**Hand-over after the site visit: lifting roller-top AGV**

The customer moves packed goods between benches on pallet-like stands, by hand truck. They want a driverless floor vehicle that drives under a stand, lifts it clear and carries it away. We expect 200 vehicles a year.

**Load and stands**
- Payload is 300 kg, with its centre up to 125 mm off the middle.
- The stands exist. Their legs are 800 mm apart inside. They rest on two flat runners, 640 mm above the floor, 60 mm wide, 1,050 mm long and 650 mm between centres. Beyond each runner's far end, 600 mm from the stand's middle, a stop plate reaches down to 560 mm above the floor.
- Lift a stand at least 20 mm clear, within 5 s.
- The vehicle must know that it is fully under a stand, and that a load is on it.
- Hoists also set loads straight on the vehicle. These have a 560 mm cross bar 480 mm either side of the middle, hanging 30 mm below the bearing face. It must be free to shift sideways without scraping. It brings no weight.

**Driving**
- 1 m/s laden, on slopes up to 2%.
- Turn round within a 1.6 m aisle.
- The floor has waves up to 8 mm deep, but no sharp sills.
- Magnetic guide tape is already laid. Orders come by WLAN.
- An 8-hour shift, with half an hour's charging in the break.
- The vehicle itself weighs at most 320 kg.

**People and surroundings**
- Pickers walk everywhere. ISO 3691-4 applies, and from full speed it must stop before it touches anyone.
- Indoors, dry, with cardboard dust.
- A dead vehicle must be pushed aside by hand. One fitter must be able to change the battery.

**Our means**
The usual machine builder's shop: machining, sheet metal, welding, painting and plastic printing, with outside suppliers for castings, mouldings, extrusions, gears, rubber, electronics and surface treatment.

**Design reasoning**

## What the stands and the floor decide

The top must pass under 640 mm and then rise above 660. I set the bearing pads at 623 lowered and 673 raised: 17 mm free going in, 33 mm of lift. They are cut from 12 mm sheet, as pads of 6 would lift only 27 − 8 = 19 where the vehicle stands 8 mm lower than the stand's legs. The legs allow 800 mm. The runners put the rails' outer edges at ±361, so the vehicle is 722 wide.

For the load cases I take 300 kg of vehicle, although my estimate is 250, so 600 kg gross. Up 2%, with 2% rolling resistance and 0.3 m/s² of acceleration, it needs 118 + 118 + 180 = 416 N, or 416 × 0.1 / 2 = 21 N m at each 200 mm drive wheel.

## Main choices

| Choice | Alternative | Why it loses |
|---|---|---|
| Two drive wheels at mid-length, four castors | One steered wheel, fixed rear axle | With the axle 200 from the tail, the front corner sweeps a 2.1 m circle |
| Drive wheels on sprung rockers | Wheels fixed to the chassis | An 8 mm hollow between the castors lifts the tyres off |
| Central screw, four columns | Scissor lift | With 500 mm arms closed to 100 mm, 3.7 kN of weight needs 3.7 / tan 11.5° = 18 kN of push |
| Lift motor beside the screw, with a chain | Motor in line below it | Gearbox and servo reach from 410 down to 185; the battery's top is at 252 |

The farthest point from the centre is the docking whisker, at about 348 and 595. It sweeps a 1.38 m circle.

## Keeping grip on a wavy floor

The castors carry the chassis. Each takes (5,886 − 1,600) / 4 = 1,070 N; if two, diagonally opposite, stand 8 mm high, the drive wheels droop to about 590 N each, and these castors take (5,886 − 1,180) / 2 = 2,350 N each, against 230 kg (2,256 N) rated. With the load 125 mm off toward one of them, that one takes 2,943 × 125 / 877 = 420 N more. The castors' 36 mm trail, 30 of it along the diagonal, can add 4,706 × 30 / 877 = 161 N: about 30% over its rating in all. Castors rated 400 kg must replace them, and a type that swivels in the same room has yet to be found: pushed dead and laden, one can take 5,886 / 2 + 420 + 5,886 × 30 / 877 = 3,564 N.

Each drive wheel, gearbox and servo sits on a trailing rocker, pivoted 200 ahead of the axle. A 12 N/mm spring, set 36 short, presses its tail 295 behind the pivot: 432 × 295 / 200 = 637 N at the tyre. With the drive's own weight that makes about 800 N. The rocker swings 3° up and 4° down, so the wheel moves 10 mm up and 14 down, and at full droop (36 − 14 × 1.475) × 12 × 1.475 + 163 = 435 N is left. When an off-centre load tips the chassis over two diagonal crests, one drive wheel needs 13 mm; with 10 it would hang clear of the floor.

A 400 W servo through 30:1 gives 1.27 × 30 × 0.9 = 34 N m, against 21. A nut under each tail ends the droop. The lock nut below it is a thin one, to make room, and at full droop the servo still clears the spring bar by about 2 mm. Wound up, it lifts the wheel clear, so a dead vehicle rolls on its castors.

## Lifting an off-centre load

Load and moving parts weigh about 375 kg, or 3.7 kN. A load 125 mm off centre adds 368 N m, which the bushes take over 78.5 mm: 4.7 kN a side. At friction 0.12 that costs 2 × 4.7 × 0.12 = 1.1 kN, so 4.8 kN in all. The drive is rated at 5.3 kN.

- The Tr30 × 6 screw needs 4.8 × 3.8 = 18 N m even with thread friction of 0.2. The servo gives 1.27 × 10 × 2 × 0.85 = 21.6 N m through its 10:1 gearbox and 2:1 chain.
- At 150 rpm the screw lifts 15 mm/s. Its 4° lead angle locks at friction 0.12, and the motor has a brake too.
- Two angular contact bearings take the thrust. The 25 mm columns run in PTFE-lined bushes, which need no grease to catch dust.
- Going up, the driver is limited to 10 A, about 8.4 kN on the top stop. About a tenth more would bring the bottom plate to its yield. At the lower stop, with 300 kg aboard, a stall at 10 A would pass it: (6,040 × 170 − 1,840 × 90) / 3,360 = 256 MPa. Going down, the limit is therefore 6 A, about 5.04 kN: (4,360 × 170 − 1,840 × 90) / 3,360 = 171 MPa. That leaves 0.6 × 21.6 = 13 N m at the screw, and lowering takes 3.7 × 1.8 = 7. The PLC also halts the lift short of both stops.

## Carrying runners, guiding bars

Six rubber pads lie on 4 mm strips over 40 × 30 rail tubes. With the load 125 mm to one side, that rail takes 2,943 × 451 / 652 = 2,036 N. If only its middle pad bears, at the strip's free edge, the stress is 2,036 × 34.5 / (140 × 4² / 6) = 188 MPa, against 235.

Four free rollers lie 40 mm below the pads, centred 481.5 from the middle, under the hanging bars. The deck is only a cover. Photoelectric sensors look up through it for the load, and a whisker at the front rail end feels the stand's stop plate.

## Stopping before contact

Two safety scanners look out through the slit between base and frame, about 310 high. A 3D sensor covers what lies lower in front.

Braking unloads the trailing rockers. At friction 0.6 a tyre keeps 800 / (1 + 0.39 × 0.6) = 648 N, so the vehicle slows at 2 × 0.6 × 648 / 600 = 1.3 m/s², not the 1.6 of an even 800 N. Down a 2% slope 1.1 is left: 1.05² / (2 × 1.1) = 0.50 m, plus 0.125 m of reaction. If both wheels stay in 8 mm hollows, a tyre starts from only 590 N and the same stop takes 0.85 m. The front fields are therefore set to 1.1 m, as 0.80 would cover only the even floor. The price is that it halts sooner for people.

Sprung bumpers with 25 mm of travel cover docking at 0.15 m/s, when the front fields are cut back. At the rear, rails and roller posts stand up to 55 beyond the bumper. Reverse is therefore held to 0.15 m/s, with the rear field always on.

## Power and moving cables

The 48 V, 30 Ah battery holds 1.44 kWh. Half an hour at 30 A adds 0.72, which allows 270 W on average over 8 hours. Slack loops serve the rockers. Two trunk leads loop up to a junction box on the moving plate.

## Pieces for 200 vehicles

At this number I avoid moulds and press tools. Plates carry their own slots and windows from the laser; fits, threads and countersinks are machined afterwards. All laser-cut edges are broken by about 0.5 mm, on a brush machine or by hand, before bending and coating: on raw edges paint would be thin, and they would cut hands.

| Pieces | Material | Process |
|---|---|---|
| Chassis, middle frame, roller frame, rails | S235 | laser or saw, bend, weld, tap |
| Rockers, 20 mm; lift plates, 12 mm | S235 | laser, then bores in one set-up |
| Seat pads, bearing seats | S235, zinc | laser, face, bore, ream |
| Bumper bars, 6 mm | S355 | laser, bend |
| Covers 1.5, inner walls 2, deck 3 mm | DC01 | laser, bend, powder |
| Top plate, cover angles, electrical plates, 3 mm | aluminium 5052 | laser; angles bent |
| Deck beams, end blocks | aluminium 6061 | saw, drill or mill |
| Pivot pins, sleeves, bearing housing, axles | C45 | turn |
| Columns, bumper rods | hardened shaft | cut, tap |
| Rollers; collars and end rollers | stainless 304; 303 | bore tube; turn |
| Rail pads | NBR | die cut |
| Interface board | FR4 | etch, place |

Bought: servos, gearboxes, wheels, castors, bearings, bushes, screw, chain, battery, drivers, controls and sensors.

## Building it, and getting back in

The welded chassis gets its finished seat pads, then bumpers and castors. On the bench each pivot bearing is pressed into its loose seat by the outer ring, then onto the pin by the inner ring, so no force passes through the balls. Rockers, electrics, battery, top plate and covers follow, then middle frame, lift, roller frame, rails and deck.

Each base cover comes off after two screws in the slit, an end cover after its bumper bar too. With the socket panel hung aside, the battery slides out to the rear on its tray.

## Check against the brief

| Target | Verdict |
|---|---|
| 300 kg, 125 mm off centre | Lift met by calculation: 4.8 of 5.3 kN. Castors missed: about 30% over their rating when only two carry, and 58% in the worst case, when it is also pushed dead |
| 640 mm runners, 800 mm between legs | Met on an even floor: 623 high and 722 wide; 17 − 8 = 9 mm stay free if the vehicle stands 8 mm higher than the stand's legs, but the empty vehicle's tilt, which takes more at the pads' ends, must still be worked out and tried |
| 20 mm clear within 5 s | 33 mm in 3.3 s on an even floor; 33 − 8 = 25 if the vehicle stands 8 mm lower than the stand's legs; whether the 5 mm to spare cover tilt and squashed tyres is to be tested on the worst waves, with the load off centre |
| Under the stand, load present | Sensors fitted; whisker to be tested, and the photoelectric sensors too, once the buyer gives the height of the stands' and loads' undersides between the runners |
| Hanging bars | To be tested: the rollers lie 10 mm below a level bar, and guide it only when it dips; sideways a centred bar has (582 − 560) / 2 = 11 mm before it meets a rail, and the buyer must say whether that is enough |
| 1 m/s, 2% slope | Met: 1.05 m/s, 21 of 34 N m |
| 1.6 m aisle | Met for the vehicle alone: 1.38 m, or 2 × √(361² + 624²) = 1.44 m if the rear safety edges are 60 mm deep; with a stand on top, to be tested |
| 8 mm waves | Drive wheels met by calculation: 14 mm of droop, against the 13 that one needs when an off-centre load tips the chassis over two diagonal crests; castors missed, as in the first line |
| Tape, WLAN | Met: two tape sensors, radio |
| 8-hour shift | To be tested: the average draw, still to be worked out, must stay under 270 W, and that runs the pack flat |
| 320 kg | Estimate 250 kg; to be weighed |
| ISO 3691-4, stop without contact | By calculation 0.63 of 1.10 m on an even floor, and 0.85 with both drive wheels in hollows down the slope; contact stop at rail height behind missed until soft edges are fitted; to be tested and assessed |
| Indoor dust | Sealed bearings, guarded chain; to be tested |
| Push by hand | To be tested: about 300 × 9.81 × 0.02 = 59 N empty, 118 N with 300 kg aboard, and 118 + 118 = 236 N when that goes up the 2% slope |
| Battery change by one fitter | Met: a 15 kg pack on a sliding tray |

Trade-offs I accept or leave open:
- Reversing is slow, and there is no contact stop at rail height behind. Soft safety edges must cover the rear rail ends and roller posts; a stopping test has to set their depth.
- The middle frame is no step: 400 N on a corner gives an estimated 163 MPa, and a whole person would bend it. Its corners must be stencilled "no step" in yellow, which the model doesn't show yet; the work asks nobody to climb on them.
- Both current limits are set in the lift's driver on the bench, before its first run. Without them a stall could bend the bottom plate.

To the buyer: the model that follows still shows the vehicle without the stronger castors, the rear safety edges and the "no step" marks. All three must be in place before it is released to work among your pickers.

design.py (build123d, millimetres) builds the pieces and their assembly, and ends with product, the parts list, where each made piece names the folder of its shop programs. Its other words: bodies: what moves as one, the first standing still; joins: how the copies of a body hold; joints: a tree, each at 0 in the pose drawn; stops: copies that meet at the end of a range; couples: gears, screws, belts and cables; rolls: how it runs on the floor; springs: their two ends; cables: drawn only; order: each copy with the way it comes from, and how far; show: about six seconds of the product at work; along: threaded on before the wire is fixed; carries: the load of its use; yearly: how many are made in a year; spec: the ratings, loads, sizes and flows of such a product; drives: what moves each axis; tools: tool points with their payload. Part 1 of 4:

FILE: design.py
"""Lifting roller-top AGV. x runs across, y along the rails; the front faces -y."""
import math
from functools import cache

from build123d import *


# ---------------------------------------------------------------- sizes
# Base covers
BASE_W, BASE_L, CORNER = 715, 965, 52
BASE_BOTTOM, BASE_TOP = 36, 295
COVER_T, SOFT_R, TIGHT_R = 1.5, 6.5, 2
SEAM_Y, SEAM_GAP = 378, 0.8
TOP_LIP, TOP_LIP_W, RIM, BOTTOM_LIP = 80, 510, 21, 26
FLANGE_TOP, COVER_SCREW_Z, COVER_FIXING = 315, 307, 200  # each cover has two screws in the slit and stands on two pins
ANGLE_L, ANGLE_FOOT, ANGLE_SCREWS = 440, 26, (160, 17)
COVER_PIN_D, COVER_PIN_L, COVER_PIN_IN, COVER_LIFT = 5, 10, 15, 6
SLOT_Y, SLOT_Z, SLOT_L, SLOT_W = 224, 187, 148, 14
PORT_W, PORT_H, PORT_Z = 130, 60, 170  # at the rear

# Chassis
FLOOR_T, FLOOR_INSET, TOP_T, TOP_INSET = 5, 1, 3, 9
FLOOR_TOP = BASE_BOTTOM
CHASSIS_TOP = BASE_TOP - COVER_T - TOP_T
SPINE_X, SPINE_T, CAP_W, CAP_T = 130, 5, 46, 12
END_Y, END_W = 425, 390
TUBE, TUBE_WALL, CROSS_Y, CROSS_L = 40, 3, -122, 540
FRAME_POST_D, FRAME_POST_BORE = 25, 13
BOLT_X = SPINE_X - CAP_W / 2
FRAME_BOLTS = [(x, y) for y in (-270, -90, 90, 270) for x in (-BOLT_X, BOLT_X)]
LIFT_BOLTS = FRAME_BOLTS[2:6]  # these pass through the lift's bottom plate too
TOP_SCREWS = [(x, y) for y in (-340, 340) for x in (-BOLT_X, BOLT_X)]
PIN_GRIP = 0.03  # a dowel's hole is reamed so much under size

# Running gear
WHEEL_D, WHEEL_W, WHEEL_X, HUB_D, HUB_WEB, HUB_PCD, HUB_PILOT = 200, 50, 300, 170, 14, 70, 40
AXLE_Z = WHEEL_D / 2
ROCKER_X, ROCKER_T, PIVOT_Y, PIVOT_Z, SWING, DROOP = 230, 20, -200, 78, 3, 4  # these give a wheel 10 up and 14 down
CASTOR_X, CASTOR_Y, CASTOR_ROOM = 250, 360, 168
CASTOR_D, CASTOR_W, CASTOR_H, CASTOR_TRAIL, CASTOR_PLATE, CASTOR_HOLES = 80, 30, 108, 36, (100, 85, 4), (80, 60)
CASTOR_PAD_T, CASTOR_PAD_OUT, CASTOR_PAD_IN, GUSSET_H = 8, 45, 55, 170
PIN_SEAT, PIN_COLLAR, PIN_HALF = 30, 36, 18
SEAT_T, SEAT_W, SEAT_L, SEAT_FOOT, SEAT_HOLES = 15, 62, 106, 12, 86
SEAT_PIN_D, SEAT_PIN_L, SEAT_PIN_X, SEAT_PIN_HOLE, SEAT_PIN_DEEP, SEAT_PIN_UP = 6, 20, 22, 6.1, 8, 6
PAD_T, SEAT_PAD_HALF, SEAT_PAD_GAP = 10, 40, 6  # the gap clears the spine's weld
PAD_BOLTS = [(x, y) for y in (-40, 40) for x in (-80, 0)]  # beside the spine and the cross tube, which stiffen the floor plate
SEAT_Z = FLOOR_TOP + PAD_T
# A spring of 12 N/mm, set 36 short, presses each rocker's tail: with the drive's weight, 800 N on the tyre.
TAIL_Y, TAIL_LOW, TAIL_HIGH, TAIL_HOLE, SPRING_BAR_W, SPRING_BAR_L = 95, 8, 24, 14, 40, 500
COIL_D, COIL_WIRE, COIL_FITTED, COIL_FREE, COIL_TURNS = 30, 4, 85, 121, 12
COIL_FLANGE, COIL_SPIGOT, COIL_SEAT_T, COIL_SEAT_H, COIL_SEAT_BORE, GUIDE_T, GUIDE_L, GUIDE_BORE = 32, 21.5, 3, 8, 15, 4, 64, 10.5
COIL_Z = PIVOT_Z + TAIL_HIGH + COIL_SEAT_T
SPRING_ROD_L, JACK_Z, JACK_NUT_H, ROD_NUT_H = 200, 64.6, 13.5, 5  # the jack nut ends the droop; wound up 26, it lifts the wheel clear
GEARBOX_W, GEARBOX_DEEP, GEARBOX_NOSE, GEARBOX_HOLES, GEARBOX_NECK, GEARBOX_IN = 110, 80, 90, 86, 100, 45
SERVO_W, SERVO_L, SERVO_PILOT, SERVO_PCD, SERVO_SHAFT = 60, 150, 50, 70, 14  # 400 W servo face
WHEEL_RATIO, LIFT_RATIO = 30, 10

# Bearings: bore, outside, width, inner ring's outside
B6005, B6202, B6901, B7204 = (25, 47, 12, 32), (15, 35, 11, 21.4), (12, 24, 6, 15.8), (20, 47, 14, 28.6)
SEAT_GRIP, ROLLER_GRIP = 0.02, 0.01  # N7 and M7, where an outer ring has a shoulder on one side only

# Middle frame
FRAME_BOTTOM, FRAME_TOP, FRAME_T, RIM_T, RIM_R, RIM_SEAM = 328, 398, 4, 3, 5, 410
SCANNER_X, SCANNER_Y, SCANNER_D, SCANNER_W, SCANNER_H, SCANNER_TOP = 298, 416, 62, 80, 70, 325
SCANNER_LEDGE, SCANNER_RELIEF = 2, 4  # the relief lies between its head and the cover's lip
PANEL_Z, BUTTON_X, BUTTON_HOLE = 360, 150, 22.3  # at the rear
STOP_X, STOP_Z = 262, 370  # the rear stop button
STOP_OFF = 12  # the front one stands on the opposite corner's open facet, so far off its middle that it keeps within the rails' width
LOW_EYE_Y, LOW_EYE_Z, LOW_EYE_TILT = 471, 357, 30  # the low obstacle sensor looks down through the front rim, under the upper bumper
LOW_EYE_W, LOW_EYE_H, LOW_EYE_DEEP, LOW_EYE_HOLES, LOW_EYE_PLUG, LOW_EYE_PLUG_D, LOW_EYE_PLUG_L = 90, 30, 34, 76, (-20, -3), 10, 10
LOW_WINDOW_H, LOW_WINDOW_Z, LOW_BRACKET_LEG, LOW_BRACKET_FOOT = 38, 351, 20, 24
SCREEN_W, SCREEN_H, SCREEN_SCREWS = 130, 44, 146
GROMMETS, GROMMET_HOLE = [(0, -401)], 30

# Bumpers
BUMPER_W, BUMPER_WING, BUMPER_H, BUMPER_T, BUMPER_R, BUMPER_TRAVEL = 712, 46, 62, 6, 14, 25
LOW_BUMPER_Y, LOW_BUMPER_Z, HIGH_BUMPER_Y, HIGH_BUMPER_Z = 517, 82, 597, 443
ROD_X, ROD_D, SENSOR_X = 170, 12, 16
BUSH_D, BUSH_L, BUSH_FLANGE, BUSH_FLANGE_T, BUSH_PCD = 21, 57, 42, 6, 32  # long ball bush 12 x 21 x 57 with a centre flange
BUSH_IN = (BUSH_L - BUSH_FLANGE_T) / 2  # it reaches so far in from the wall's outer face
STOP_WASHER = (13, 24, 2.5)  # it lies on the bush's steel sleeve, and takes spring and collar
SPRING_D, SPRING_WIRE, SPRING_FREE, SPRING_COILS = 19, 1.3, 53, 5.5
COLLAR_D, COLLAR_L, COLLAR_CUP, COLLAR_CUP_D, COLLAR_SCREW_Z = 24, 22, 14, 19.6, 18
SPRING_AT, SPRING_FITTED = BUSH_L - BUSH_IN + STOP_WASHER[2], BUMPER_TRAVEL + COLLAR_CUP
COLLAR_END = SPRING_AT + BUMPER_TRAVEL + COLLAR_L
SPACER_D, SPACER_WALL = 16, 1.5
WALL_Y, WALL_W, WALL_H, WALL_T, WALL_FOOT, WALL_LIP = 476, 520, 78, 4, 50, 22
WALL_SCREWS = [(x, -WALL_Y + 38) for x in (-215, -90, 90, 215)]
TIE_T, TIE_H, SENSOR_GAP, LEAD_HOLE, LEAD_Z, LOW_LEAD_Z = 3, 24, 1, 10, 419, 52

# Lift
STROKE, OVERTRAVEL, LEAD = 50, 3, 6
PLATE_T, MOVING_Z, UPPER_Z = 12, 478, 566
LIFT_BASE = FRAME_TOP + PLATE_T
COLUMN_X, COLUMN_Y, COLUMN_D, COLUMN_SINK = 130, 170, 25, 4
SLEEVE_D, SLEEVE_FLANGE, SLEEVE_FLANGE_T, SLEEVE_PCD = 42, 72, 8, 58
SPOT_D, SPOT_DEEP = SLEEVE_FLANGE + 2, 1  # each flange's seat is faced with its bore after welding, deeper than the plate bows
# With PTFE linings (friction 0.12) the lift needs 3.7 kN for 300 kg in the middle, and 5 kN with it 150 off centre.
GUIDE_BUSH_D, GUIDE_BUSH_L, GUIDE_BUSH_FLANGE, GUIDE_BUSH_T = 28, 21.5, 35, 1.5  # flanged composite bush 25 x 28 x 21.5
SLEEVE_Z, SLEEVE_FACE = LIFT_BASE + OVERTRAVEL + GUIDE_BUSH_T, MOVING_Z + PLATE_T - SPOT_DEEP
SLEEVE_L = UPPER_Z - STROKE - OVERTRAVEL - GUIDE_BUSH_T - SLEEVE_Z
HOUSING_D, HOUSING_FLANGE, HOUSING_FLANGE_T, HOUSING_PCD, HOUSING_BELOW = 60, 95, 10, 78, 28
CLIP_GROOVE, CLIP_GROOVE_W = 49.5, 1.85  # DIN 472, bore 47
SCREW_D, SCREW_SEAT, SCREW_Z, SPROCKET_TOP, TOP_BEARING_Z = 30, 25, LIFT_BASE + 4, 447, UPPER_Z - 2
CHAIN_PITCH, CHAIN_ROLLER, CHAIN_LINKS, TOOTH_W, BIG_TEETH, SMALL_TEETH = 9.525, 6.35, 60, 5.3, 30, 15  # chain 06B-1
CHAIN_CENTRES, CHAIN_Z = 177.13, SPROCKET_TOP - TOOTH_W / 2
MOTOR_PLATE_T, MOTOR_SLOTS, LIFT_GEARBOX_L = 6, (50, 25), 75
GUARD_X, GUARD_FRONT, GUARD_REAR, GUARD_H, GUARD_FOOT = 67, -232, 56, 46, 18
GUARD_SCREWS = [(s * (GUARD_X + 10), y) for s in (-1, 1) for y in (-120, 40)]
WAIST_X, LIMIT_Y = 196, 80
RIB_X, RIB_T, RIB_L, RIB_H, RIB_CREST, RIB_END_H = 180, 6, 524, 110, 120, 30  # the ribs keep the sleeves upright under load
CROSS_RIB, CROSS_RIB_Y = 20, 58
POST_X, POST_D = 175, 30

# Load module
DECK_W, DECK_L, DECK_TOP, DECK_T = 574, 766, 610, 3
SKIRT_W, SKIRT_BOTTOM, WING_BOTTOM = 472, 481, 576
WINDOW_X, WINDOW_W, WINDOW_L = 171, 60, 110
CHEEK_Y, CHEEK_W, CHEEK_TOP = 50, 28, 613  # a guard's two cheeks stand in each window, lower than the rails' pads
NOTCH_X, NOTCH_L, TAB_X = 240, 180, 252
BEAM_Y, BEAM_W, BEAM_H, DECK_SCREW_X, DECK_SMALL_X = 283, 50, 30, 235, 89
BEAM_TOP = DECK_TOP - DECK_T
DECK_SINKS, POST_SINK, BEAM_SINK = [(DECK_SCREW_X, 14, 18), (DECK_SMALL_X, 5, 9)], 22.4, 13  # for ISO 10642 heads
DECK_RIB, DECK_RIB_L, DECK_RIB_X = 20, 512, (70, 215)
RAIL_X, RAIL_W, RAIL_H, RAIL_WALL, RAIL_L, RAIL_BOLTS = 311, 40, 30, 3, 1040, 26
RAIL_Z = BEAM_TOP - RAIL_H / 2
STRIP_W, STRIP_L, STRIP_T = 70, 1120, 4
RAIL_PAD_L, RAIL_PAD_T, RAIL_PAD_R, RAIL_PAD_Y = 140, 12, 3, 438
BLOCK_L, TONGUE_L, TONGUE_H, BLOCK_SCREWS_Y = 42, 42, 20, (489, 508)
STRIP_SCREW_X, STRIP_SCREW_Y, STRIP_SINK = 11, 533, 11.2
END_ROLLER_Y, END_ROLLER_D, END_ROLLER_H, END_PIN_D = 556, 16, 19, 6
SIDE_X, SIDE_Y, SIDE_TOP, RETURN_X, RETURN_TOP = 335, 376, 600, 290, 565
INNER_X, INNER_RETURN, INNER_TOP, INNER_T, FOOT, FOOT_SCREW_IN = 243, 40, 545, 2, 30, 14
STIFFENER_L, STIFFENER_W, STIFFENER_H, STIFFENER_Z = 704, 28, 25, 530
APRON_X, APRON_Y, APRON_RETURN, APRON_H, APRON_RETURN_H = 330, 370, 38, 40, 72  # inside the side covers over the whole stroke
EDGE_W, EDGE_T, EDGE_X, RAIL_EDGE_L, BAR_EDGE_L = 14, 3, 339, 790, 490  # safety edges over the gaps that close
SIDE_FOOT_SCREWS, INNER_FOOT_SCREWS = (-320, 0, 320), (-200, 0, 200)
ARM_X, ARM_W, ARM_H, ARM_WALL, ARM_SCREWS_Y = 270, 20, 40, 2, (245, 295)
ARM_Z = MOVING_Z + PLATE_T
CROSS_BAR_Y, CROSS_BAR = 465, 30
ROLLER_D, ROLLER_L, ROLLER_BORE, ROLLER_Y, ROLLER_Z, ROLLER_GAP = 30, 143, 20, 481.5, 568, 1.5
AXLE_D, AXLE_L, SHIM_T = 15, ROLLER_L + 2 * ROLLER_GAP, 0.5  # shims take up what welding leaves between the posts
ROLLER_POST_T, POST_HALF = 12, AXLE_L / 2 + SHIM_T
POST_FOOT_L, POST_FOOT_T = 20, 6
ARM_END = ROLLER_Y + POST_HALF

# Electrics
BATTERY_W, BATTERY_L, BATTERY_H, BATTERY_Y, STRAP_W, STRAP_SCREW = 200, 400, 150, 110, 60, 20
HOLDER_T, FOAM_T, FOAM_ROOM, FOAM_Y = 2, 6, 4, 175
RUNNER, RUNNER_WALL, RUNNER_L, RUNNER_Z = 20, 2, 550, 98
TRAY_HALF, TRAY_Z, TRAY_SIDE, TRAY_BACK, TRAY_SCREW_Z = SPINE_X - SPINE_T - RUNNER_WALL - 1, RUNNER_Z + RUNNER_WALL, 15, 34, 127
HATCH_W, HATCH_TOP = BATTERY_W + 10, 266
GEAR_L, GEAR_H, GEAR_T, GEAR_Z, GEAR_SCREWS = 540, 100, 3, 230, (258, 30)
DRIVER_Y, DRIVER_HOLES = (-160, 0, 160), 132
CONTROLLER_Y, CONTROLLER_HOLES, BOARD_Y, DIN_Y, DIN_L = 165, 150, 5, -162, 180
BOARD_L, BOARD_W, BOARD_T, BOARD_R, STANDOFF_H, BOARD_ROW = 130, 84, 1.6, 3, 10, 34
BOARD_HOLES = [(x, y) for y in (-37, 37) for x in (-60, 0, 60)]
BOARD_PLUGS = {"supply": (-44, BOARD_ROW), "horn": (14, BOARD_ROW), "PLC": (29, BOARD_ROW), "controller": (45, BOARD_ROW), "status": (20, -BOARD_ROW)}
SMALL_UNITS, SMALL_Y, SMALL_HOLES = {"Contactor": 55, "Precharge relay": 5, "Control fuse holder": -30, "Power block": -65}, -288, 76
CONVERTER_Y, CONVERTER_HOLES = -195, 130
MAIN_FUSE_Y = 395
TAPE_Y, TAPE_HOLES, HORN_X, HORN_Z, HORN_HOLES, JUNCTION_Y, JUNCTION_HOLES = 410, 140, 162, 230, 76, 285, 124
PORT_DEEP, PORT_X, PORT_HALF, PORT_FEET = 40, 32, 100, 115  # the isolator's handle stays behind the pressed bumper's face
MOTOR_CABLE, SIGNAL_CABLE = 7, 5
MOTOR_CLIPS, ENCODER_CLIPS, HARNESS_CLIPS = [(-300, 150), (300, 150)], [(-320, 200), (320, 200)], [(-60, 192), (60, 192)]
P_CLIP_T, P_CLIP_LINER, P_CLIP_W = 0.8, 1.5, 12
P_CLIPS = {7: (12, 4.36, 278), 5: (11.5, 3.62, 272)}  # by cable: reach to the screw, straight rubber, degrees of rubber

CLEAR = {3: 3.4, 4: 4.5, 5: 5.5, 6: 6.6, 8: 9, 10: 11}
PITCH = {3: 0.5, 4: 0.7, 5: 0.8, 6: 1, 8: 1.25, 10: 1.5}
CORE = {3: 2.5, 4: 3.3, 5: 4.2, 6: 5, 8: 6.8, 10: 8.5}
KEY = {3: 2.5, 4: 3, 5: 4, 6: 5, 8: 6, 10: 8}
CLINCH = {3: (4.2, 6.3, 1.5), 4: (5.4, 7.9, 2), 5: (6.4, 8.7, 2)}  # self-clinching nuts: hole, body, height
SMALL_KEY = {3: 2, 4: 2.5, 5: 3, 6: 4, 8: 5, 10: 6}
LOW, HIGH = (Align.CENTER, Align.CENTER, Align.MIN), (Align.CENTER, Align.CENTER, Align.MAX)
UP, DOWN, RIGHT, LEFT, REAR, FRONT = (0, 0, 1), (0, 0, -1), (1, 0, 0), (-1, 0, 0), (0, 1, 0), (0, -1, 0)
SIDES = (-1, 1)


# ---------------------------------------------------------------- patterns and features
def four(x, y):
    return [(i * x, j * y) for j in SIDES for i in SIDES]


def two(x, y=0):
    return [(-x, y), (x, y)]


def circle_of(pcd, count=4, start=45):
    return [(pcd / 2 * math.cos(a), pcd / 2 * math.sin(a)) for a in (math.radians(start + 360 * k / count) for k in range(count))]


def about(centres, spots):
    return [(x + u, y + v) for x, y in centres for u, v in spots]


def holes(d, spots, plane=Plane.XY, depth=None):
    with Locations(*[plane.location * Pos(*s) for s in spots]):
        Hole(d / 2, depth)


def tapped(size, depth, spots, plane):
    """Blind threads into the face on that plane; the drill goes three pitches deeper."""
    with Locations(*[plane.location * Pos(*s) for s in spots]):
        Cylinder(size / 2, depth, align=HIGH, mode=Mode.SUBTRACT)
        Cylinder(CORE[size] / 2, depth + 3 * PITCH[size], align=HIGH, mode=Mode.SUBTRACT)


def countersunk(d, head, spots, plane):
    with Locations(*[plane.location * Pos(*s) for s in spots]):
        Hole(d / 2)
        Cone(d / 2, head / 2, (head - d) / 2, align=HIGH, mode=Mode.SUBTRACT)


def windows(w, h, r, spots, plane=Plane.XY, depth=30):
    with BuildSketch(plane) as sketch:
        with Locations(*spots):
            RectangleRounded(w, h, r)
    extrude(sketch.sketch, amount=depth, both=True, mode=Mode.SUBTRACT)


def outline(points, r=0, plane=Plane.XY):
    with BuildSketch(plane) as sketch:
        Polygon(*points, align=None)
        if r:
            fillet(sketch.vertices(), r)
    return sketch.sketch


def rounded(w, h, r, at=(0, 0), plane=Plane.XY):
    with BuildSketch(plane) as sketch:
        with Locations(at):
            RectangleRounded(w, h, r)
    return sketch.sketch


def half_section(*points):
    """Radius and height of each corner of a turned piece."""
    return outline(points, plane=Plane.XZ)


def mirrored(points):
    return [*points, *[(-x, y) for x, y in points[::-1]]]


def base_plan(inset, r):
    x, y, cut = BASE_W / 2 - inset, BASE_L / 2 - inset, CORNER - inset * (2 - math.sqrt(2))
    return outline(mirrored([(x - cut, -y), (x, cut - y), (x, y - cut), (x - cut, y)]), r)


def base_end(start):
    """The outer face round the front end, from start on one side to start on the other."""
    return mirrored([(-BASE_W / 2, -start), (-BASE_W / 2, CORNER - BASE_L / 2), (CORNER - BASE_W / 2, -BASE_L / 2)])


def folded(points, t, r, plane=Plane.XY):
    """The section of a folded sheet: the metal lies left of the points, and r is the inside radius of its bends."""
    face = [Vector(*p) for p in points]
    ways = [(b - a).normalized() for a, b in zip(face, face[1:])]
    lefts = [Vector(-w.Y, w.X) for w in ways]
    back = [p + m * t for p, m in zip(face, [lefts[0], *((a + b) / (1 + a.dot(b)) for a, b in zip(lefts, lefts[1:])), lefts[-1]])]
    with BuildSketch(plane) as sketch:
        Polygon(*face, *back[::-1], align=None)
        for k in range(1, len(face) - 1):
            outer, inner = (face[k], back[k]) if ways[k - 1].cross(ways[k]).Z > 0 else (back[k], face[k])
            fillet(sketch.vertices().sort_by_distance(outer)[0], r + t)
            fillet(sketch.vertices().sort_by_distance(inner)[0], r)
    return sketch.sketch


def lip(a, b, z, way, width, t, r, relief=0):
    """Folds a lip inward from the wall that runs from a to b: at its top (way 1) or its foot (way -1)."""
    a, b = Vector(*a, z), Vector(*b, z)
    along = (b - a).normalized()
    plane = Plane(a + along * relief, x_dir=(-along.Y, along.X, 0), z_dir=along)
    extrude(folded([(width, 0), (0, 0), (0, -way * (r + t + 2))][::way], t, r, plane), amount=(b - a).length - 2 * relief, dir=along)


def box_section(w, h, wall, plane=Plane.XY):
    with BuildSketch(plane) as sketch:
        RectangleRounded(w, h, 1.5 * wall)
        RectangleRounded(w - 2 * wall, h - 2 * wall, 0.5 * wall, mode=Mode.SUBTRACT)
    return sketch.sketch


def angle_bracket(width, foot, high, t, r=None):
    """The heel lies along x; the foot points to +y."""
    with BuildPart() as bracket:
        extrude(folded([(0, high), (0, 0), (foot, 0)], t, r or t, Plane.YZ), amount=width / 2, both=True)
    return bracket.part


def at(x, y, z, up=UP, along=None):
    return Plane((x, y, z), x_dir=along or (REAR if abs(up[0]) == 1 else RIGHT), z_dir=up).location


def on(place, spots, z=0, flip=False):
    """Places at spots of a piece's own plane."""
    return [place * Pos(*s, z) * Rot(180 * flip, 0, 0) for s in spots]


def facing(x, y, z, side):
    """Looks to the front (-1) or to the rear (1), with y up."""
    return at(x, y, z, (0, side, 0), (-side, 0, 0))


def both_ends(place):
    return [place, Rot(0, 0, 180) * place]


def plan_spots(places, spots):
    """Where spots of the places' own planes lie, seen from above."""
    return [(p.position.X, p.position.Y) for place in places for p in on(place, spots)]


CASTORS, COLUMNS, POSTS = four(CASTOR_X, CASTOR_Y), four(COLUMN_X, COLUMN_Y), four(POST_X, BEAM_Y)
SEAT_OFF = PIN_HALF + SEAT_T / 2
PAD_SCREWS, PAD_PINS = four(SEAT_OFF, SEAT_HOLES / 2), [(s * SEAT_OFF, -s * SEAT_PIN_X) for s in SIDES]
SEAT_SCREWS, SEAT_PINS = (about(two(ROCKER_X, PIVOT_Y), spots) for spots in (PAD_SCREWS, PAD_PINS))
SEAT_PADS = [Pos(s * ROCKER_X, PIVOT_Y, FLOOR_TOP) * Rot(0, 0, 180 * (s < 0)) for s in SIDES]
SPRING_RODS = two(ROCKER_X, TAIL_Y)
STRAP_SCREWS = four(STRAP_W / 4, BATTERY_L / 2 + STRAP_SCREW)
SCANNERS = [Rot(0, 0, a) * Pos(-SCANNER_X, -SCANNER_Y, CHASSIS_TOP) * Rot(0, 0, -45) for a in (0, 180)]
SCANNER_SCREWS, SCANNER_BACK = two(14, SCANNER_W / 2 + 22), two(20, -36)
PORT_SCREWS = two(PORT_FEET, 0)
LIMIT_FOOT = two(20, -28)
SIDE_HEEL, END_HEEL = Pos(TOP_LIP - BASE_W / 2, 0) * Rot(0, 0, -90), Pos(0, TOP_LIP - BASE_L / 2)  # where a cover meets its angle
COVER_ANGLES = [p * Pos(0, 0, CHASSIS_TOP + TOP_T) for heel in (SIDE_HEEL, END_HEEL) for p in both_ends(heel)]
COVER_SCREWS = two(COVER_FIXING, COVER_SCREW_Z - CHASSIS_TOP - TOP_T)
SIDE_PINS, END_PINS = four(BASE_W / 2 - COVER_PIN_IN, COVER_FIXING), four(COVER_FIXING, BASE_L / 2 - COVER_PIN_IN)


def clip_screws(spots, cable):
    """A P-clip's screw lies inboard of its cable."""
    return [(x - math.copysign(P_CLIPS[cable][0], x), y) for x, y in spots]


FLOOR_CLIP_SCREWS = clip_screws(MOTOR_CLIPS, MOTOR_CABLE) + clip_screws(ENCODER_CLIPS, SIGNAL_CABLE)
LIFT_CLIP_SCREWS = clip_screws(HARNESS_CLIPS, SIGNAL_CABLE)


def bumper_holes(plane, z, lead_z, depth=None):
    """What a wall needs to carry a bumper: the ball bushes' holes and threads, two M12 x 1 for the sensors, and holes for their leads."""
    holes(BUSH_D + 0.3, two(ROD_X, z), plane, depth)
    holes(4, about(two(ROD_X, z), circle_of(BUSH_PCD)), plane, depth)
    holes(12, two(SENSOR_X, z), plane, depth)
    holes(LEAD_HOLE, two(SENSOR_X, lead_z), plane, depth)


# ---------------------------------------------------------------- chassis
def make_floor_plate():
    with BuildPart() as plate:
        extrude(base_plan(FLOOR_INSET, SOFT_R), amount=FLOOR_T)
        holes(CASTOR_ROOM, CASTORS)
        with BuildSketch() as well:  # room for a wheel and its gearbox
            for side in SIDES:
                with Locations((side * WHEEL_X, 0)):
                    Rectangle(WHEEL_W + 10, WHEEL_D - 10)
                with Locations((side * (SPINE_X + 5 + WHEEL_X) / 2, 0)):
                    Rectangle(WHEEL_X - SPINE_X - 5, GEARBOX_W + 30)
            fillet(well.vertices(), 5)
        extrude(amount=FLOOR_T, mode=Mode.SUBTRACT)
        holes(CLEAR[8], plan_spots(SEAT_PADS, PAD_BOLTS) + SEAT_SCREWS)  # for the pads' screws, and the tips of the seats'
        holes(SEAT_PIN_HOLE, SEAT_PINS)
        holes(CLEAR[10], SPRING_RODS)
        holes(14, [(0, -TAPE_Y), (0, TAPE_Y)])  # the tape sensors' leads
        holes(COVER_PIN_D - PIN_GRIP, SIDE_PINS + END_PINS)
        holes(5, four(TAPE_HOLES / 2, TAPE_Y) + two(CONVERTER_HOLES / 2, CONVERTER_Y) + FLOOR_CLIP_SCREWS)
        holes(5, [(x, SMALL_Y + s * SMALL_HOLES / 2) for x in SMALL_UNITS.values() for s in SIDES])
    return plate.part


def make_seat_pad(stock=0):
    """About a rocker's pivot, +x outward. It is finished as a loose piece from a blank with stock on both faces, and screwed
    to the welded chassis from below. Its two dowels locate it on the floor plate, and both bearing seats on it."""
    inner = SPINE_X + SEAT_PAD_GAP - ROCKER_X
    with BuildPart() as pad:
        extrude(rounded(SEAT_PAD_HALF - inner, SEAT_L, 3, ((SEAT_PAD_HALF + inner) / 2, 0), Plane.XY.offset(-stock)), amount=PAD_T + 2 * stock)
        holes(8, PAD_SCREWS + PAD_BOLTS)
        holes(SEAT_PIN_D - PIN_GRIP, PAD_PINS)
    return pad.part


def make_spring_bar():
    """It runs under both spines, and anchors the springs' rods."""
    with BuildPart() as bar:
        Box(SPRING_BAR_L, SPRING_BAR_W, PAD_T, align=LOW)
        holes(10, two(ROCKER_X))
    return bar.part


def make_castor_pad():
    """About the castor's swivel: +x points outward, +y to the end plate."""
    inner, end = SPINE_X - CASTOR_X, END_Y - CASTOR_Y
    with BuildPart() as pad:
        extrude(outline([(inner, -CASTOR_PAD_IN), (CASTOR_PAD_OUT, -CASTOR_PAD_IN), (CASTOR_PAD_OUT, end), (inner, end)], 5), amount=CASTOR_PAD_T / 2, both=True)
        holes(CLEAR[8], four(CASTOR_HOLES[1] / 2, CASTOR_HOLES[0] / 2))
    return pad.part


def make_castor_gusset():
    """x runs out from the spine, y up from the castor's pad."""
    reach = CASTOR_X + CASTOR_PAD_OUT - 5 - SPINE_X
    with BuildPart() as gusset:
        extrude(outline([(0, 8), (8, 0), (reach, 0), (reach, 12), (14, GUSSET_H), (0, GUSSET_H)]), amount=SPINE_T / 2, both=True)
        extrude(outline([(18, 20), (108, 20), (18, 118)], 12), amount=SPINE_T, both=True, mode=Mode.SUBTRACT)  # cable way
    return gusset.part


def make_spine():
    """x runs along the vehicle, y up from the floor plate."""
    high, gear, tie = CHASSIS_TOP - CAP_T - FLOOR_TOP, GEAR_Z - FLOOR_TOP, END_Y + SPINE_T - BUSH_IN - (TIE_T + BUMPER_TRAVEL) / 2
    with BuildPart() as spine:
        with BuildSketch():
            with Locations((0, high / 2)):
                Rectangle(2 * END_Y, high)
            with Locations((CROSS_Y, 0)):
                Rectangle(TUBE + 0.5, 2 * TUBE + 0.5, mode=Mode.SUBTRACT)
            with Locations((TAIL_Y, 0)):
                Rectangle(SPRING_BAR_W + 0.5, 2 * PAD_T + 0.5, mode=Mode.SUBTRACT)
        extrude(amount=SPINE_T)
        windows(TIE_T + BUMPER_TRAVEL + 8, TIE_H + 8, 4, two(tie, LOW_BUMPER_Z - FLOOR_TOP))  # the bumpers' ties slide here
        windows(64, 120, 20, two(310, 160))  # cable ways
        windows(130, 80, 20, [(-200, 94)])
        windows(150, 48, 20, [(-25, 114), (185, 114)])
        windows(70, 40, 15, two(310, 32))
        windows(84, 60, 15, [(0, gear), *two(156, gear)])
        windows(46, 14, 6, two(80, gear) + two(233, gear))  # for the units' clinch nuts
        holes(5, about([(0, gear)], four(*GEAR_SCREWS) + [(MAIN_FUSE_Y, s * SMALL_HOLES / 2) for s in SIDES]))
    return spine.part


def make_spine_cap():
    with BuildPart() as cap:
        extrude(rounded(CAP_W, 2 * END_Y, 2), amount=CAP_T)
        holes(10, [(0, y) for x, y in FRAME_BOLTS[::2]])
        holes(6, [(0, y) for x, y in TOP_SCREWS[::2]])
    return cap.part


def make_end_plate():
    """x runs across the vehicle, y up from the floor plate, z outward."""
    high, sill, step, head = (z - FLOOR_TOP for z in (CHASSIS_TOP, RUNNER_Z - 3, RUNNER_Z + RUNNER, HATCH_TOP))
    with BuildPart() as plate:
        extrude(rounded(END_W, high, 3, (0, high / 2)), amount=SPINE_T)
        bumper_holes(Plane.XY, LOW_BUMPER_Z - FLOOR_TOP, LOW_LEAD_Z - FLOOR_TOP)
        hatch = [(TRAY_HALF + 1, sill), (TRAY_HALF + 1, step), (HATCH_W / 2, step), (HATCH_W / 2, head)]
        extrude(outline(mirrored(hatch), 2), amount=SPINE_T, mode=Mode.SUBTRACT)  # for the battery at the rear, and a hand at the front
        holes(5, two(PORT_FEET, PORT_Z - FLOOR_TOP) + two(PORT_FEET, TRAY_SCREW_Z - FLOOR_TOP) + [(HORN_X, HORN_Z + s * HORN_HOLES / 2 - FLOOR_TOP) for s in SIDES])
    return plate.part


def make_cross_tube():
    with BuildPart() as tube:
        extrude(box_section(TUBE, TUBE, TUBE_WALL, Plane.YZ), amount=CROSS_L / 2, both=True)
    return tube.part


def make_tray_runner():
    """A channel along z, with its back on y = 0."""
    with BuildPart() as runner:
        with BuildSketch():
            Rectangle(RUNNER, RUNNER, align=(Align.CENTER, Align.MIN))
            with Locations((0, RUNNER_WALL)):
                Rectangle(RUNNER - 2 * RUNNER_WALL, RUNNER, align=(Align.CENTER, Align.MIN), mode=Mode.SUBTRACT)
        extrude(amount=RUNNER_L / 2, both=True)
    return runner.part


def make_top_plate():
    with BuildPart() as plate:
        extrude(base_plan(TOP_INSET, 6), amount=TOP_T)
        windows(140, 690, 30, [(0, -20)])  # the lift motor and the cables pass here
        windows(80, 200, 25, [(-205, 210)])
        holes(SCANNER_D + 6, plan_spots(SCANNERS, [(0, 0)]))
        holes(CLEAR[4], plan_spots(SCANNERS, SCANNER_SCREWS))
        holes(CLEAR[10], FRAME_BOLTS)
        holes(CLEAR[6], TOP_SCREWS)
        holes(CLINCH[5][0], plan_spots(COVER_ANGLES, two(*ANGLE_SCREWS)))
    return plate.part


def make_cover_angle():
    with BuildPart() as angle:
        add(angle_bracket(ANGLE_L, ANGLE_FOOT, FLANGE_TOP + 1 - CHASSIS_TOP - TOP_T, TOP_T))
        holes(CLINCH[5][0], COVER_SCREWS, Plane.XZ)
        holes(CLEAR[5], two(*ANGLE_SCREWS))
    return angle.part


# ---------------------------------------------------------------- base covers
FLANGE_FOOT = 10


def cover_flange(heel, width):
    """It stands up from the inner edge of a cover's top lip, where a driver reaches it through the slit"""
    place = heel * Pos(0, 0, BASE_TOP - COVER_T - BASE_BOTTOM) * Rot(0, 0, 180)
    add(place * angle_bracket(width, FLANGE_FOOT, FLANGE_TOP - BASE_TOP + COVER_T, COVER_T, TIGHT_R))
    holes(CLEAR[5], COVER_SCREWS, Plane(place * Plane.XZ.location), 5)


def make_side_cover():
    high, half, x = BASE_TOP - BASE_BOTTOM, SEAM_Y - SEAM_GAP / 2, -BASE_W / 2
    with BuildPart() as cover:
        extrude(outline([(x, -half), (x + COVER_T, -half), (x + COVER_T, half), (x, half)], plane=Plane.XY.offset(TIGHT_R + COVER_T)), amount=high - TIGHT_R - SOFT_R - 2 * COVER_T)
        lip((x, half), (x, -half), high, 1, TOP_LIP - FLANGE_FOOT, COVER_T, SOFT_R)
        cover_flange(SIDE_HEEL, 2 * half)
        lip((x, half), (x, -half), 0, -1, BOTTOM_LIP, COVER_T, TIGHT_R)
        with BuildSketch(Plane.YZ.offset(x)):
            with Locations((SLOT_Y, SLOT_Z - BASE_BOTTOM)):
                SlotOverall(SLOT_L, SLOT_W, rotation=90)
        extrude(amount=COVER_T, mode=Mode.SUBTRACT)
        holes(COVER_PIN_D + 1, SIDE_PINS[::2], depth=5)
    return cover.part


@cache
def make_front_cover():
    high, plan, soft = BASE_TOP - BASE_BOTTOM, [Vector(*p) for p in base_end(SEAM_Y + SEAM_GAP / 2)], SOFT_R + COVER_T
    short = soft * math.tan(math.radians(22.5)) + 1  # each lip ends 1 before the upright bend
    with BuildPart() as cover:
        extrude(folded(plan, COVER_T, SOFT_R, Plane.XY.offset(TIGHT_R + COVER_T)), amount=high - soft - TIGHT_R - COVER_T)
        for k, (a, b) in enumerate(zip(plan, plan[1:])):
            way = (b - a).normalized()
            a, b = a + way * short * (k > 0), b - way * short * (k < 4)
            lip((a.X, a.Y), (b.X, b.Y), high, 1, RIM, COVER_T, SOFT_R)
            lip((a.X, a.Y), (b.X, b.Y), 0, -1, BOTTOM_LIP, COVER_T, TIGHT_R)
        for before, corner, after in zip(plan, plan[1:], plan[2:]):  # open mitres between the lips
            inward = ((before - corner).normalized() + (after - corner).normalized()).normalized()
            with Locations(Plane(corner + inward * (soft + 1), x_dir=inward, z_dir=UP)):
                Box(40, 2.6, high, align=(Align.MIN, Align.CENTER, Align.MIN), mode=Mode.SUBTRACT)
        y = -BASE_L / 2
        extrude(outline(mirrored([(TOP_LIP_W / 2, y + soft), (TOP_LIP_W / 2, y + TOP_LIP - FLANGE_FOOT)]), plane=Plane.XY.offset(high - COVER_T)), amount=COVER_T)
        holes(SCANNER_D + 2 * SCANNER_RELIEF, plan_spots(SCANNERS[:1], [(0, 0)]), Plane.XY.offset(high), 5)
        cover_flange(END_HEEL, TOP_LIP_W)
        holes(COVER_PIN_D + 1, END_PINS[:2], depth=5)
        with BuildSketch(Plane.XZ.offset(BASE_L / 2)):  # slots, so that the cover lifts off its pins
            with Locations(*two(ROD_X, LOW_BUMPER_Z - COVER_LIFT / 2 - BASE_BOTTOM)):
                SlotCenterToCenter(COVER_LIFT, COLLAR_D + 4, rotation=90)
        extrude(amount=-COVER_T, mode=Mode.SUBTRACT)
    return cover.part


def make_rear_cover():
    with BuildPart() as cover:
        add(make_front_cover())
        windows(PORT_W, PORT_H, 4, [(0, PORT_Z - BASE_BOTTOM)], Plane.XZ.offset(BASE_L / 2), 5)
    return cover.part


# ---------------------------------------------------------------- running gear
ROCKER_CLAMPS = [(60, 32)]  # a hole for lifting and clamping


def bore_with_lead(d, spots, top):
    holes(d, spots)
    with Locations(*[(x, y, top) for x, y in spots]):
        Cone(d / 2, d / 2 + 0.5, 0.5, align=HIGH, mode=Mode.SUBTRACT)


def make_rocker():
    """A trailing arm, about its pivot: x points to the rear, y up. It arches over the cross tube."""
    wheel, rise, tail, half = -PIVOT_Y, AXLE_Z - PIVOT_Z, TAIL_Y - PIVOT_Y, GEARBOX_W / 2 + 5
    with BuildPart() as rocker:
        extrude(outline([(-28, -26), (28, -26), (54, TAIL_LOW), (104, TAIL_LOW), (wheel - half, rise - half), (wheel + half, rise - half), (wheel + half, TAIL_LOW), (tail + 22, TAIL_LOW), (tail + 22, TAIL_HIGH),
                         (wheel + half, TAIL_HIGH), (wheel + half, rise + half), (wheel - half, rise + half), (-28, 26)], 6, Plane.XY.offset(-ROCKER_T / 2)), amount=ROCKER_T)
        bore_with_lead(PIN_SEAT, [(0, 0)], ROCKER_T / 2)
        bore_with_lead(GEARBOX_NOSE, [(wheel, rise)], ROCKER_T / 2)
        holes(CLEAR[8], about([(wheel, rise)], four(GEARBOX_HOLES / 2, GEARBOX_HOLES / 2)) + ROCKER_CLAMPS)
        holes(TAIL_HOLE, [(tail, 0)], Plane.XZ)
    return rocker.part


def make_spring_seat():
    bore, flange, spigot = COIL_SEAT_BORE / 2, COIL_FLANGE / 2, COIL_SPIGOT / 2
    with BuildPart() as seat:
        revolve(half_section((bore, 0), (flange, 0), (flange, COIL_SEAT_T), (spigot, COIL_SEAT_T), (spigot, COIL_SEAT_H - 0.5), (spigot - 0.5, COIL_SEAT_H), (bore, COIL_SEAT_H)), Axis.Z)
    return seat.part


def make_spring_guide():
    """The spring bears on z = 0; the seat meets the lower end when the wheel is right up."""
    bore, flange, spigot = GUIDE_BORE / 2, COIL_FLANGE / 2, COIL_SPIGOT / 2
    with BuildPart() as guide:
        revolve(half_section((bore, -GUIDE_L), (spigot - 1, -GUIDE_L), (spigot, 1 - GUIDE_L), (spigot, 0), (flange, 0), (flange, GUIDE_T), (bore, GUIDE_T)), Axis.Z)
    return guide.part


def make_wheel_spring():
    with BuildPart() as spring:
        Cylinder(COIL_D / 2, COIL_FITTED, align=LOW)
        Hole(COIL_D / 2 - COIL_WIRE)
    return spring.part


def make_pivot_pin():
    journal, seat, end, face = B6005[0] / 2 + 0.005, PIN_SEAT / 2 + 0.025, PIN_HALF + B6005[2], ROCKER_T / 2  # k6 in the bearings, 0.05 tight in the rocker
    with BuildPart() as pin:
        revolve(half_section((0, -end), (journal - 0.8, -end), (journal, 0.8 - end), (journal, -PIN_HALF), (seat - 0.5, -PIN_HALF), (seat, 1.5 - PIN_HALF), (seat, face), (PIN_COLLAR / 2, face), (PIN_COLLAR / 2, face + 6),
                             (seat, face + 6), (seat, PIN_HALF), (journal, PIN_HALF), (journal, end - 0.8), (journal - 0.8, end), (0, end)), Axis.Z)
    return pin.part


def make_bearing_seat(stock=0, machined=True):
    """About the bearing, which goes in from +z; the blank has stock under its foot."""
    foot = SEAT_Z - PIVOT_Z
    with BuildPart() as seat:
        with BuildSketch() as plan:
            Polygon(*mirrored([(SEAT_L / 2, foot - stock), (SEAT_L / 2, foot + SEAT_FOOT), (SEAT_W / 2, foot + SEAT_FOOT), (SEAT_W / 2, SEAT_W / 2)]), align=None)
            fillet(plan.vertices().sort_by(Axis.Y)[2:], 2)
        extrude(amount=-SEAT_T)
        holes(B6005[1] - 7, [(0, 0)])
        if machined:
            sockets(B6005[1] - SEAT_GRIP, B6005[2], [(0, 0)], 0)
            holes(CLEAR[8], two(SEAT_HOLES / 2, -SEAT_T / 2), Plane.XZ)
            holes(SEAT_PIN_HOLE, [(SEAT_PIN_X, -SEAT_T / 2)], Plane.XZ.offset(-foot), SEAT_PIN_DEEP)
    return seat.part


# ---------------------------------------------------------------- middle frame
SIDE_FEET = [(s * (SIDE_X - FOOT_SCREW_IN), y) for s in SIDES for y in SIDE_FOOT_SCREWS]
INNER_FEET = [(x, s * (SIDE_Y - FOOT_SCREW_IN)) for s in SIDES for x in INNER_FOOT_SCREWS]
LIMIT_BRACKET = Pos(-WAIST_X - 6, LIMIT_Y, FRAME_TOP) * Rot(0, 0, -90)
MOTOR_WELL = (68, 86, 6, [(0, -CHAIN_CENTRES - 8)])
FRONT_STOP = Pos((BASE_W - CORNER) / 2, (CORNER - BASE_L) / 2, PANEL_Z) * Rot(0, 0, 45) * facing(-STOP_OFF, 0, 0, -1)
LOW_EYE = Pos(0, -LOW_EYE_Y, LOW_EYE_Z) * Rot(90 + LOW_EYE_TILT, 0, 0) * Pos(0, 0, -LOW_EYE_DEEP)


def make_frame_plate():
    with BuildPart() as plate:
        extrude(base_plan(0, RIM_R + RIM_T), amount=FRAME_T)
        holes(HOUSING_FLANGE + 5, [(0, 0)])  # the openings under the load module
        windows(*MOTOR_WELL)
        windows(110, 270, 25, [(235, -165), (235, 165), (-235, -165)])
        windows(110, 160, 25, [(-235, 220)])
        windows(140, 150, 25, [(0, 150)])
        windows(160, 70, 25, [(0, 285), (0, -300)])
        windows(80, 110, 25, two(115))
        holes(20, COLUMNS)
        holes(GROMMET_HOLE, GROMMETS)
        holes(CLEAR[10], FRAME_BOLTS)
        holes(5, WALL_SCREWS + SIDE_FEET + INNER_FEET + plan_spots([LIMIT_BRACKET], LIMIT_FOOT))
    return plate.part


@cache
def plain_rim():
    """One side and one end; the seams are welded and ground flush."""
    with BuildPart() as rim:
        extrude(folded([(-BASE_W / 2, RIM_SEAM), *base_end(RIM_SEAM)[1:]], RIM_T, RIM_R), amount=FRAME_TOP - FRAME_T - FRAME_BOTTOM)
    return rim.part


def make_front_rim():
    with BuildPart() as rim:
        add(plain_rim())
        holes(BUTTON_HOLE, [(0, 0)], Plane(Pos(0, 0, -FRAME_BOTTOM) * FRONT_STOP), 5)  # for a 22 mm panel button
        windows(LOW_EYE_W + 6, LOW_WINDOW_H, 3, [(0, LOW_WINDOW_Z - FRAME_BOTTOM)], Plane.XZ.offset(BASE_L / 2), 5)  # the low sensor goes in and looks out here
    return rim.part


def make_rear_rim():
    face, z = Plane.XZ.offset(BASE_L / 2), PANEL_Z - FRAME_BOTTOM
    with BuildPart() as rim:
        add(plain_rim())
        holes(BUTTON_HOLE, [(STOP_X, STOP_Z - FRAME_BOTTOM), (-STOP_X, z), (-BUTTON_X, z)], face, 5)  # for 22 mm panel buttons
        holes(12.5, [(BUTTON_X, z)], face, 5)  # for the aerial
        windows(SCREEN_W + 1, SCREEN_H + 1, 2, [(0, z)], face, 5)
        holes(3, two(SCREEN_SCREWS / 2, z), face, 5)
    return rim.part


def make_low_sensor_bracket():
    """The sensor's back lies on z = 0; the foot is welded under the frame plate"""
    tilt = math.radians(LOW_EYE_TILT)
    knee = Vector((FRAME_TOP - FRAME_T - LOW_EYE.position.Z - WALL_T * math.sin(tilt)) / math.cos(tilt), -WALL_T)
    toe = knee + Vector(math.sin(tilt), math.cos(tilt)) * LOW_BRACKET_FOOT
    with BuildPart() as bracket:
        extrude(folded([(-LOW_BRACKET_LEG, -WALL_T), knee, toe], WALL_T, WALL_T, Plane.YZ), amount=LOW_EYE_W / 2, both=True)
        holes(4, two(LOW_EYE_HOLES / 2))
        holes(LOW_EYE_PLUG_D + 2, [LOW_EYE_PLUG])
    return bracket.part


def make_frame_post():
    with BuildPart() as post:
        Cylinder(FRAME_POST_D / 2, FRAME_TOP - FRAME_T - CHASSIS_TOP - TOP_T, align=LOW)
        Hole(FRAME_POST_BORE / 2)
    return post.part


# ---------------------------------------------------------------- bumpers
def make_bumper_bar():
    """Its outer face lies on y = 0 and looks toward -y."""
    with BuildPart() as bar:
        extrude(folded(mirrored([(-BUMPER_W / 2, BUMPER_WING), (BUMPER_WING - BUMPER_W / 2, 0)]), BUMPER_T, BUMPER_R), amount=BUMPER_H / 2, both=True)
        fillet(bar.edges().filter_by(lambda edge: abs(edge.length - BUMPER_T) < 0.01).sort_by(Axis.Y)[-4:], 4)
        holes(CLEAR[6], two(ROD_X), Plane.XZ)
    return bar.part


def make_bumper_wall():
    with BuildPart() as wall:
        extrude(folded([(WALL_LIP, WALL_H), (0, WALL_H), (0, 0), (WALL_FOOT, 0)], WALL_T, WALL_T, Plane.YZ), amount=WALL_W / 2, both=True)
        bumper_holes(Plane.XZ, HIGH_BUMPER_Z - FRAME_TOP, LEAD_Z - FRAME_TOP, 6)
        holes(CLEAR[5], [(x, y + WALL_Y) for x, y in WALL_SCREWS], depth=6)
    return wall.part


def make_bumper_tie():
    with BuildPart() as tie:
        extrude(rounded(2 * ROD_X + TIE_H, TIE_H, 6), amount=TIE_T)
        holes(CLEAR[6], two(ROD_X))
    return tie.part


def tapped_rod(d, length, size, depth, edge=0.5):
    with BuildPart() as rod:
        Cylinder(d / 2, length, align=LOW)
        chamfer(rod.edges().filter_by(GeomType.CIRCLE), edge)
        tapped(size, depth, [(0, 0)], Plane.XY.offset(length))
        tapped(size, depth, [(0, 0)], Plane.YX)
    return rod.part

def make_short_rod():
    return tapped_rod(ROD_D, LOW_BUMPER_Y - BUMPER_T - END_Y - SPINE_T + BUSH_IN, 6, 16)


def make_long_rod():
    return tapped_rod(ROD_D, HIGH_BUMPER_Y - BUMPER_T - WALL_Y + BUSH_IN, 6, 16)


def make_spring_collar():
    """A cup for the spring; its rim, on z = 0, meets the washer when the bumper is pressed home."""
    bore, cup, outer = ROD_D / 2 + 0.025, COLLAR_CUP_D / 2, COLLAR_D / 2
    with BuildPart() as collar:
        revolve(half_section((bore, COLLAR_CUP), (cup, COLLAR_CUP), (cup, 0.3), (cup + 0.3, 0), (outer - 0.3, 0), (outer, 0.3), (outer, COLLAR_L - 0.5), (outer - 0.5, COLLAR_L), (bore, COLLAR_L)), Axis.Z)
        holes(4, [(0, COLLAR_SCREW_Z)], Plane.YZ.offset(outer), outer - 2)
    return collar.part


def make_rod_spacer():  # takes a knock from the upper bar to its collar
    with BuildPart() as spacer:
        Cylinder(SPACER_D / 2, HIGH_BUMPER_Y - BUMPER_T - WALL_Y - COLLAR_END, align=LOW)
        Hole(SPACER_D / 2 - SPACER_WALL)
    return spacer.part


def make_bumper_spring():
    with BuildPart() as spring:
        Cylinder(SPRING_D / 2, SPRING_FITTED, align=LOW)
        Hole(SPRING_D / 2 - SPRING_WIRE)
    return spring.part


# ---------------------------------------------------------------- lift
BOTTOM_CLAMPS, UPPER_CLAMPS, MOVING_CLAMPS = four(150, 70), four(COLUMN_X / 2, COLUMN_Y / 2), four(80, 85)  # holes for lifting and clamping


def sockets(d, depth, spots, top):
    with Locations(*[(x, y, top) for x, y in spots]):
        Cylinder(d / 2, depth, align=HIGH, mode=Mode.SUBTRACT)
        Cone(d / 2, d / 2 + 0.5, 0.5, align=HIGH, mode=Mode.SUBTRACT)


def make_bottom_plate():
    with BuildPart() as plate:
        extrude(rounded(2 * COLUMN_X + 80, 460, 20, (0, -25)), amount=PLATE_T)
        windows(*MOTOR_WELL)
        windows(160, 110, 20, [(0, 125)])
        windows(70, 40, 15, two(115, 0) + two(115, -220))
        bore_with_lead(HOUSING_D, [(0, 0)], PLATE_T)
        sockets(COLUMN_D, COLUMN_SINK, COLUMNS, PLATE_T)
        holes(CLEAR[10], COLUMNS + LIFT_BOLTS)
        holes(CLEAR[8], BOTTOM_CLAMPS)
        holes(CLEAR[6], circle_of(HOUSING_PCD))
        holes(6, about([(0, -CHAIN_CENTRES)], four(*MOTOR_SLOTS)))
        holes(5, GUARD_SCREWS + LIFT_CLIP_SCREWS)
    return plate.part


ARM_SCREWS = [s for y in ARM_SCREWS_Y for s in four(ARM_X, y)]


def make_moving_plate():
    ear, y0, y1 = ARM_X + ARM_W / 2 + 2, ARM_SCREWS_Y[0] - 17, ARM_SCREWS_Y[1] + 17
    with BuildPart() as plate:
        extrude(outline(mirrored([(ear, -y1), (ear, -y0), (WAIST_X, -y0), (WAIST_X, y0), (ear, y0), (ear, y1)]), 12), amount=PLATE_T)
        windows(150, 150, 25, [(0, -185)])
        windows(150, 130, 25, [(0, 175)])
        windows(105, 70, 20, two(108))
        holes(SPOT_D, COLUMNS, Plane.XY.offset(PLATE_T), SPOT_DEEP)
        bore_with_lead(SLEEVE_D, COLUMNS, PLATE_T - SPOT_DEEP)
        holes(SLEEVE_D + 1, [(0, 0)])
        holes(20, LIFT_BOLTS)  # the lift's bolts and their key pass through these
        holes(CLEAR[10], POSTS)
        holes(CLEAR[8], MOVING_CLAMPS)
        holes(CLEAR[6], circle_of(SLEEVE_PCD, start=0))
        holes(6, about(COLUMNS, circle_of(SLEEVE_PCD)) + ARM_SCREWS)
        holes(5, two(JUNCTION_HOLES / 2, JUNCTION_Y))
    return plate.part


def make_upper_plate():
    """As machined, with its sockets up; it is fitted the other way up."""
    with BuildPart() as plate:
        with BuildSketch() as cross:
            for side in SIDES:
                SlotCenterPoint((0, 0), (side * COLUMN_X, COLUMN_Y), 40)
            Circle(52)
        extrude(amount=PLATE_T)
        sockets(COLUMN_D, COLUMN_SINK, COLUMNS, PLATE_T)
        sockets(B6202[1], TOP_BEARING_Z + B6202[2] + 0.5 - UPPER_Z, [(0, 0)], PLATE_T)
        holes(28, [(0, 0)])
        holes(CLEAR[10], COLUMNS)
        holes(CLEAR[8], UPPER_CLAMPS)
    return plate.part


def make_motor_plate():
    with BuildPart() as plate:
        with BuildSketch():
            RectangleRounded(2 * MOTOR_SLOTS[0] + 26, 2 * MOTOR_SLOTS[1] + 36, 6)
            with Locations(*four(*MOTOR_SLOTS)):  # the chain is tensioned in these
                SlotCenterToCenter(6, CLEAR[6], rotation=90, mode=Mode.SUBTRACT)
        extrude(amount=MOTOR_PLATE_T)
        holes(SERVO_PILOT + 0.3, [(0, 0)])
        holes(CLEAR[5], circle_of(SERVO_PCD))
    return plate.part


@cache
def make_left_guard():
    """The +x half of the guard over chain and sprockets. The chain is tensioned through the holes in its top."""
    bend, split_gap = COVER_T + TIGHT_R, 0.2
    with BuildPart() as guard:
        extrude(folded([(GUARD_REAR, 0.5), (GUARD_REAR, GUARD_H), (GUARD_FRONT, GUARD_H), (GUARD_FRONT, 0.5)], COVER_T, TIGHT_R, Plane.YZ.offset(split_gap)), amount=GUARD_X - bend - 1 - split_gap)
        extrude(folded([(GUARD_X + GUARD_FOOT, COVER_T), (GUARD_X, COVER_T), (GUARD_X, GUARD_H), (GUARD_X - bend - 2, GUARD_H)], COVER_T, TIGHT_R, Plane.XZ.offset(bend + 1 - GUARD_REAR)),
                amount=GUARD_REAR - GUARD_FRONT - 2 * (bend + 1), dir=FRONT)
        holes(SCREW_D + 8, [(0, 0)])
        holes(9, about([(0, -CHAIN_CENTRES)], four(*MOTOR_SLOTS)[1::2]))
        holes(CLEAR[5], GUARD_SCREWS[2:])
    return guard.part


def make_right_guard():
    with BuildPart() as guard:
        add(mirror(make_left_guard(), Plane.YZ, mode=Mode.PRIVATE))
    return guard.part


def make_column():
    return tapped_rod(COLUMN_D - 0.02, UPPER_Z - LIFT_BASE + 2 * COLUMN_SINK, 10, 22, 0.8)


def make_deck_post():
    return tapped_rod(POST_D, BEAM_TOP - BEAM_H - ARM_Z, 10, 22, 1)


def make_guide_sleeve():
    bore, body, flange, z = GUIDE_BUSH_D / 2, SLEEVE_D / 2 - 0.02, SLEEVE_FLANGE / 2, SLEEVE_FACE - SLEEVE_Z
    with BuildPart() as sleeve:
        revolve(half_section((bore + 0.5, 0), (body - 0.8, 0), (body, 0.8), (body, z), (flange, z), (flange, z + SLEEVE_FLANGE_T), (body, z + SLEEVE_FLANGE_T),
                             (body, SLEEVE_L - 0.8), (body - 0.8, SLEEVE_L), (bore + 0.5, SLEEVE_L), (bore, SLEEVE_L - 0.5), (bore, 0.5)), Axis.Z)
        holes(CLEAR[6], circle_of(SLEEVE_PCD))
    return sleeve.part


def make_bearing_housing():
    """The flange seats on z = 0."""
    bore, body, flange, top, clip = B7204[1] / 2, HOUSING_D / 2 - 0.02, HOUSING_FLANGE / 2, HOUSING_FLANGE_T, SCREW_Z - LIFT_BASE
    groove, floor = CLIP_GROOVE / 2, clip - 2 * B7204[2]
    with BuildPart() as housing:
        revolve(half_section((20.5, -HOUSING_BELOW), (body - 1, -HOUSING_BELOW), (body, 1 - HOUSING_BELOW), (body, 0), (flange, 0), (flange, top - 0.5), (flange - 0.5, top), (bore + 0.8, top), (bore, top - 0.8),
                             (bore, clip + CLIP_GROOVE_W), (groove, clip + CLIP_GROOVE_W), (groove, clip), (bore, clip), (bore, floor), (20.5, floor)), Axis.Z)
        holes(6, circle_of(HOUSING_PCD))
    return housing.part


LIMIT_HEIGHTS = [MOVING_Z + PLATE_T / 2 + rise - FRAME_TOP for rise in (0, STROKE)]
LOAD_EYE_Z, LOAD_EYE_HOLES = DECK_TOP - 35 - ARM_Z, [(-20, -20), (20, 20)]


def make_limit_bracket():
    with BuildPart() as bracket:
        add(angle_bracket(60, 40, LIMIT_HEIGHTS[1] + 16, WALL_T), rotation=(0, 0, 180))
        holes(12, [(0, z) for z in LIMIT_HEIGHTS], Plane.XZ)
        holes(CLEAR[5], LIMIT_FOOT, depth=6)
    return bracket.part


def make_lift_rib():
    """x runs along the vehicle, y up from the moving plate; it carries a load sensor."""
    with BuildPart() as rib:
        extrude(outline(mirrored([(RIB_L / 2, 0), (RIB_L / 2, RIB_END_H), (RIB_CREST / 2, RIB_H)]), 3), amount=RIB_T)
        holes(4, about([(0, LOAD_EYE_Z)], LOAD_EYE_HOLES))
    return rib.part
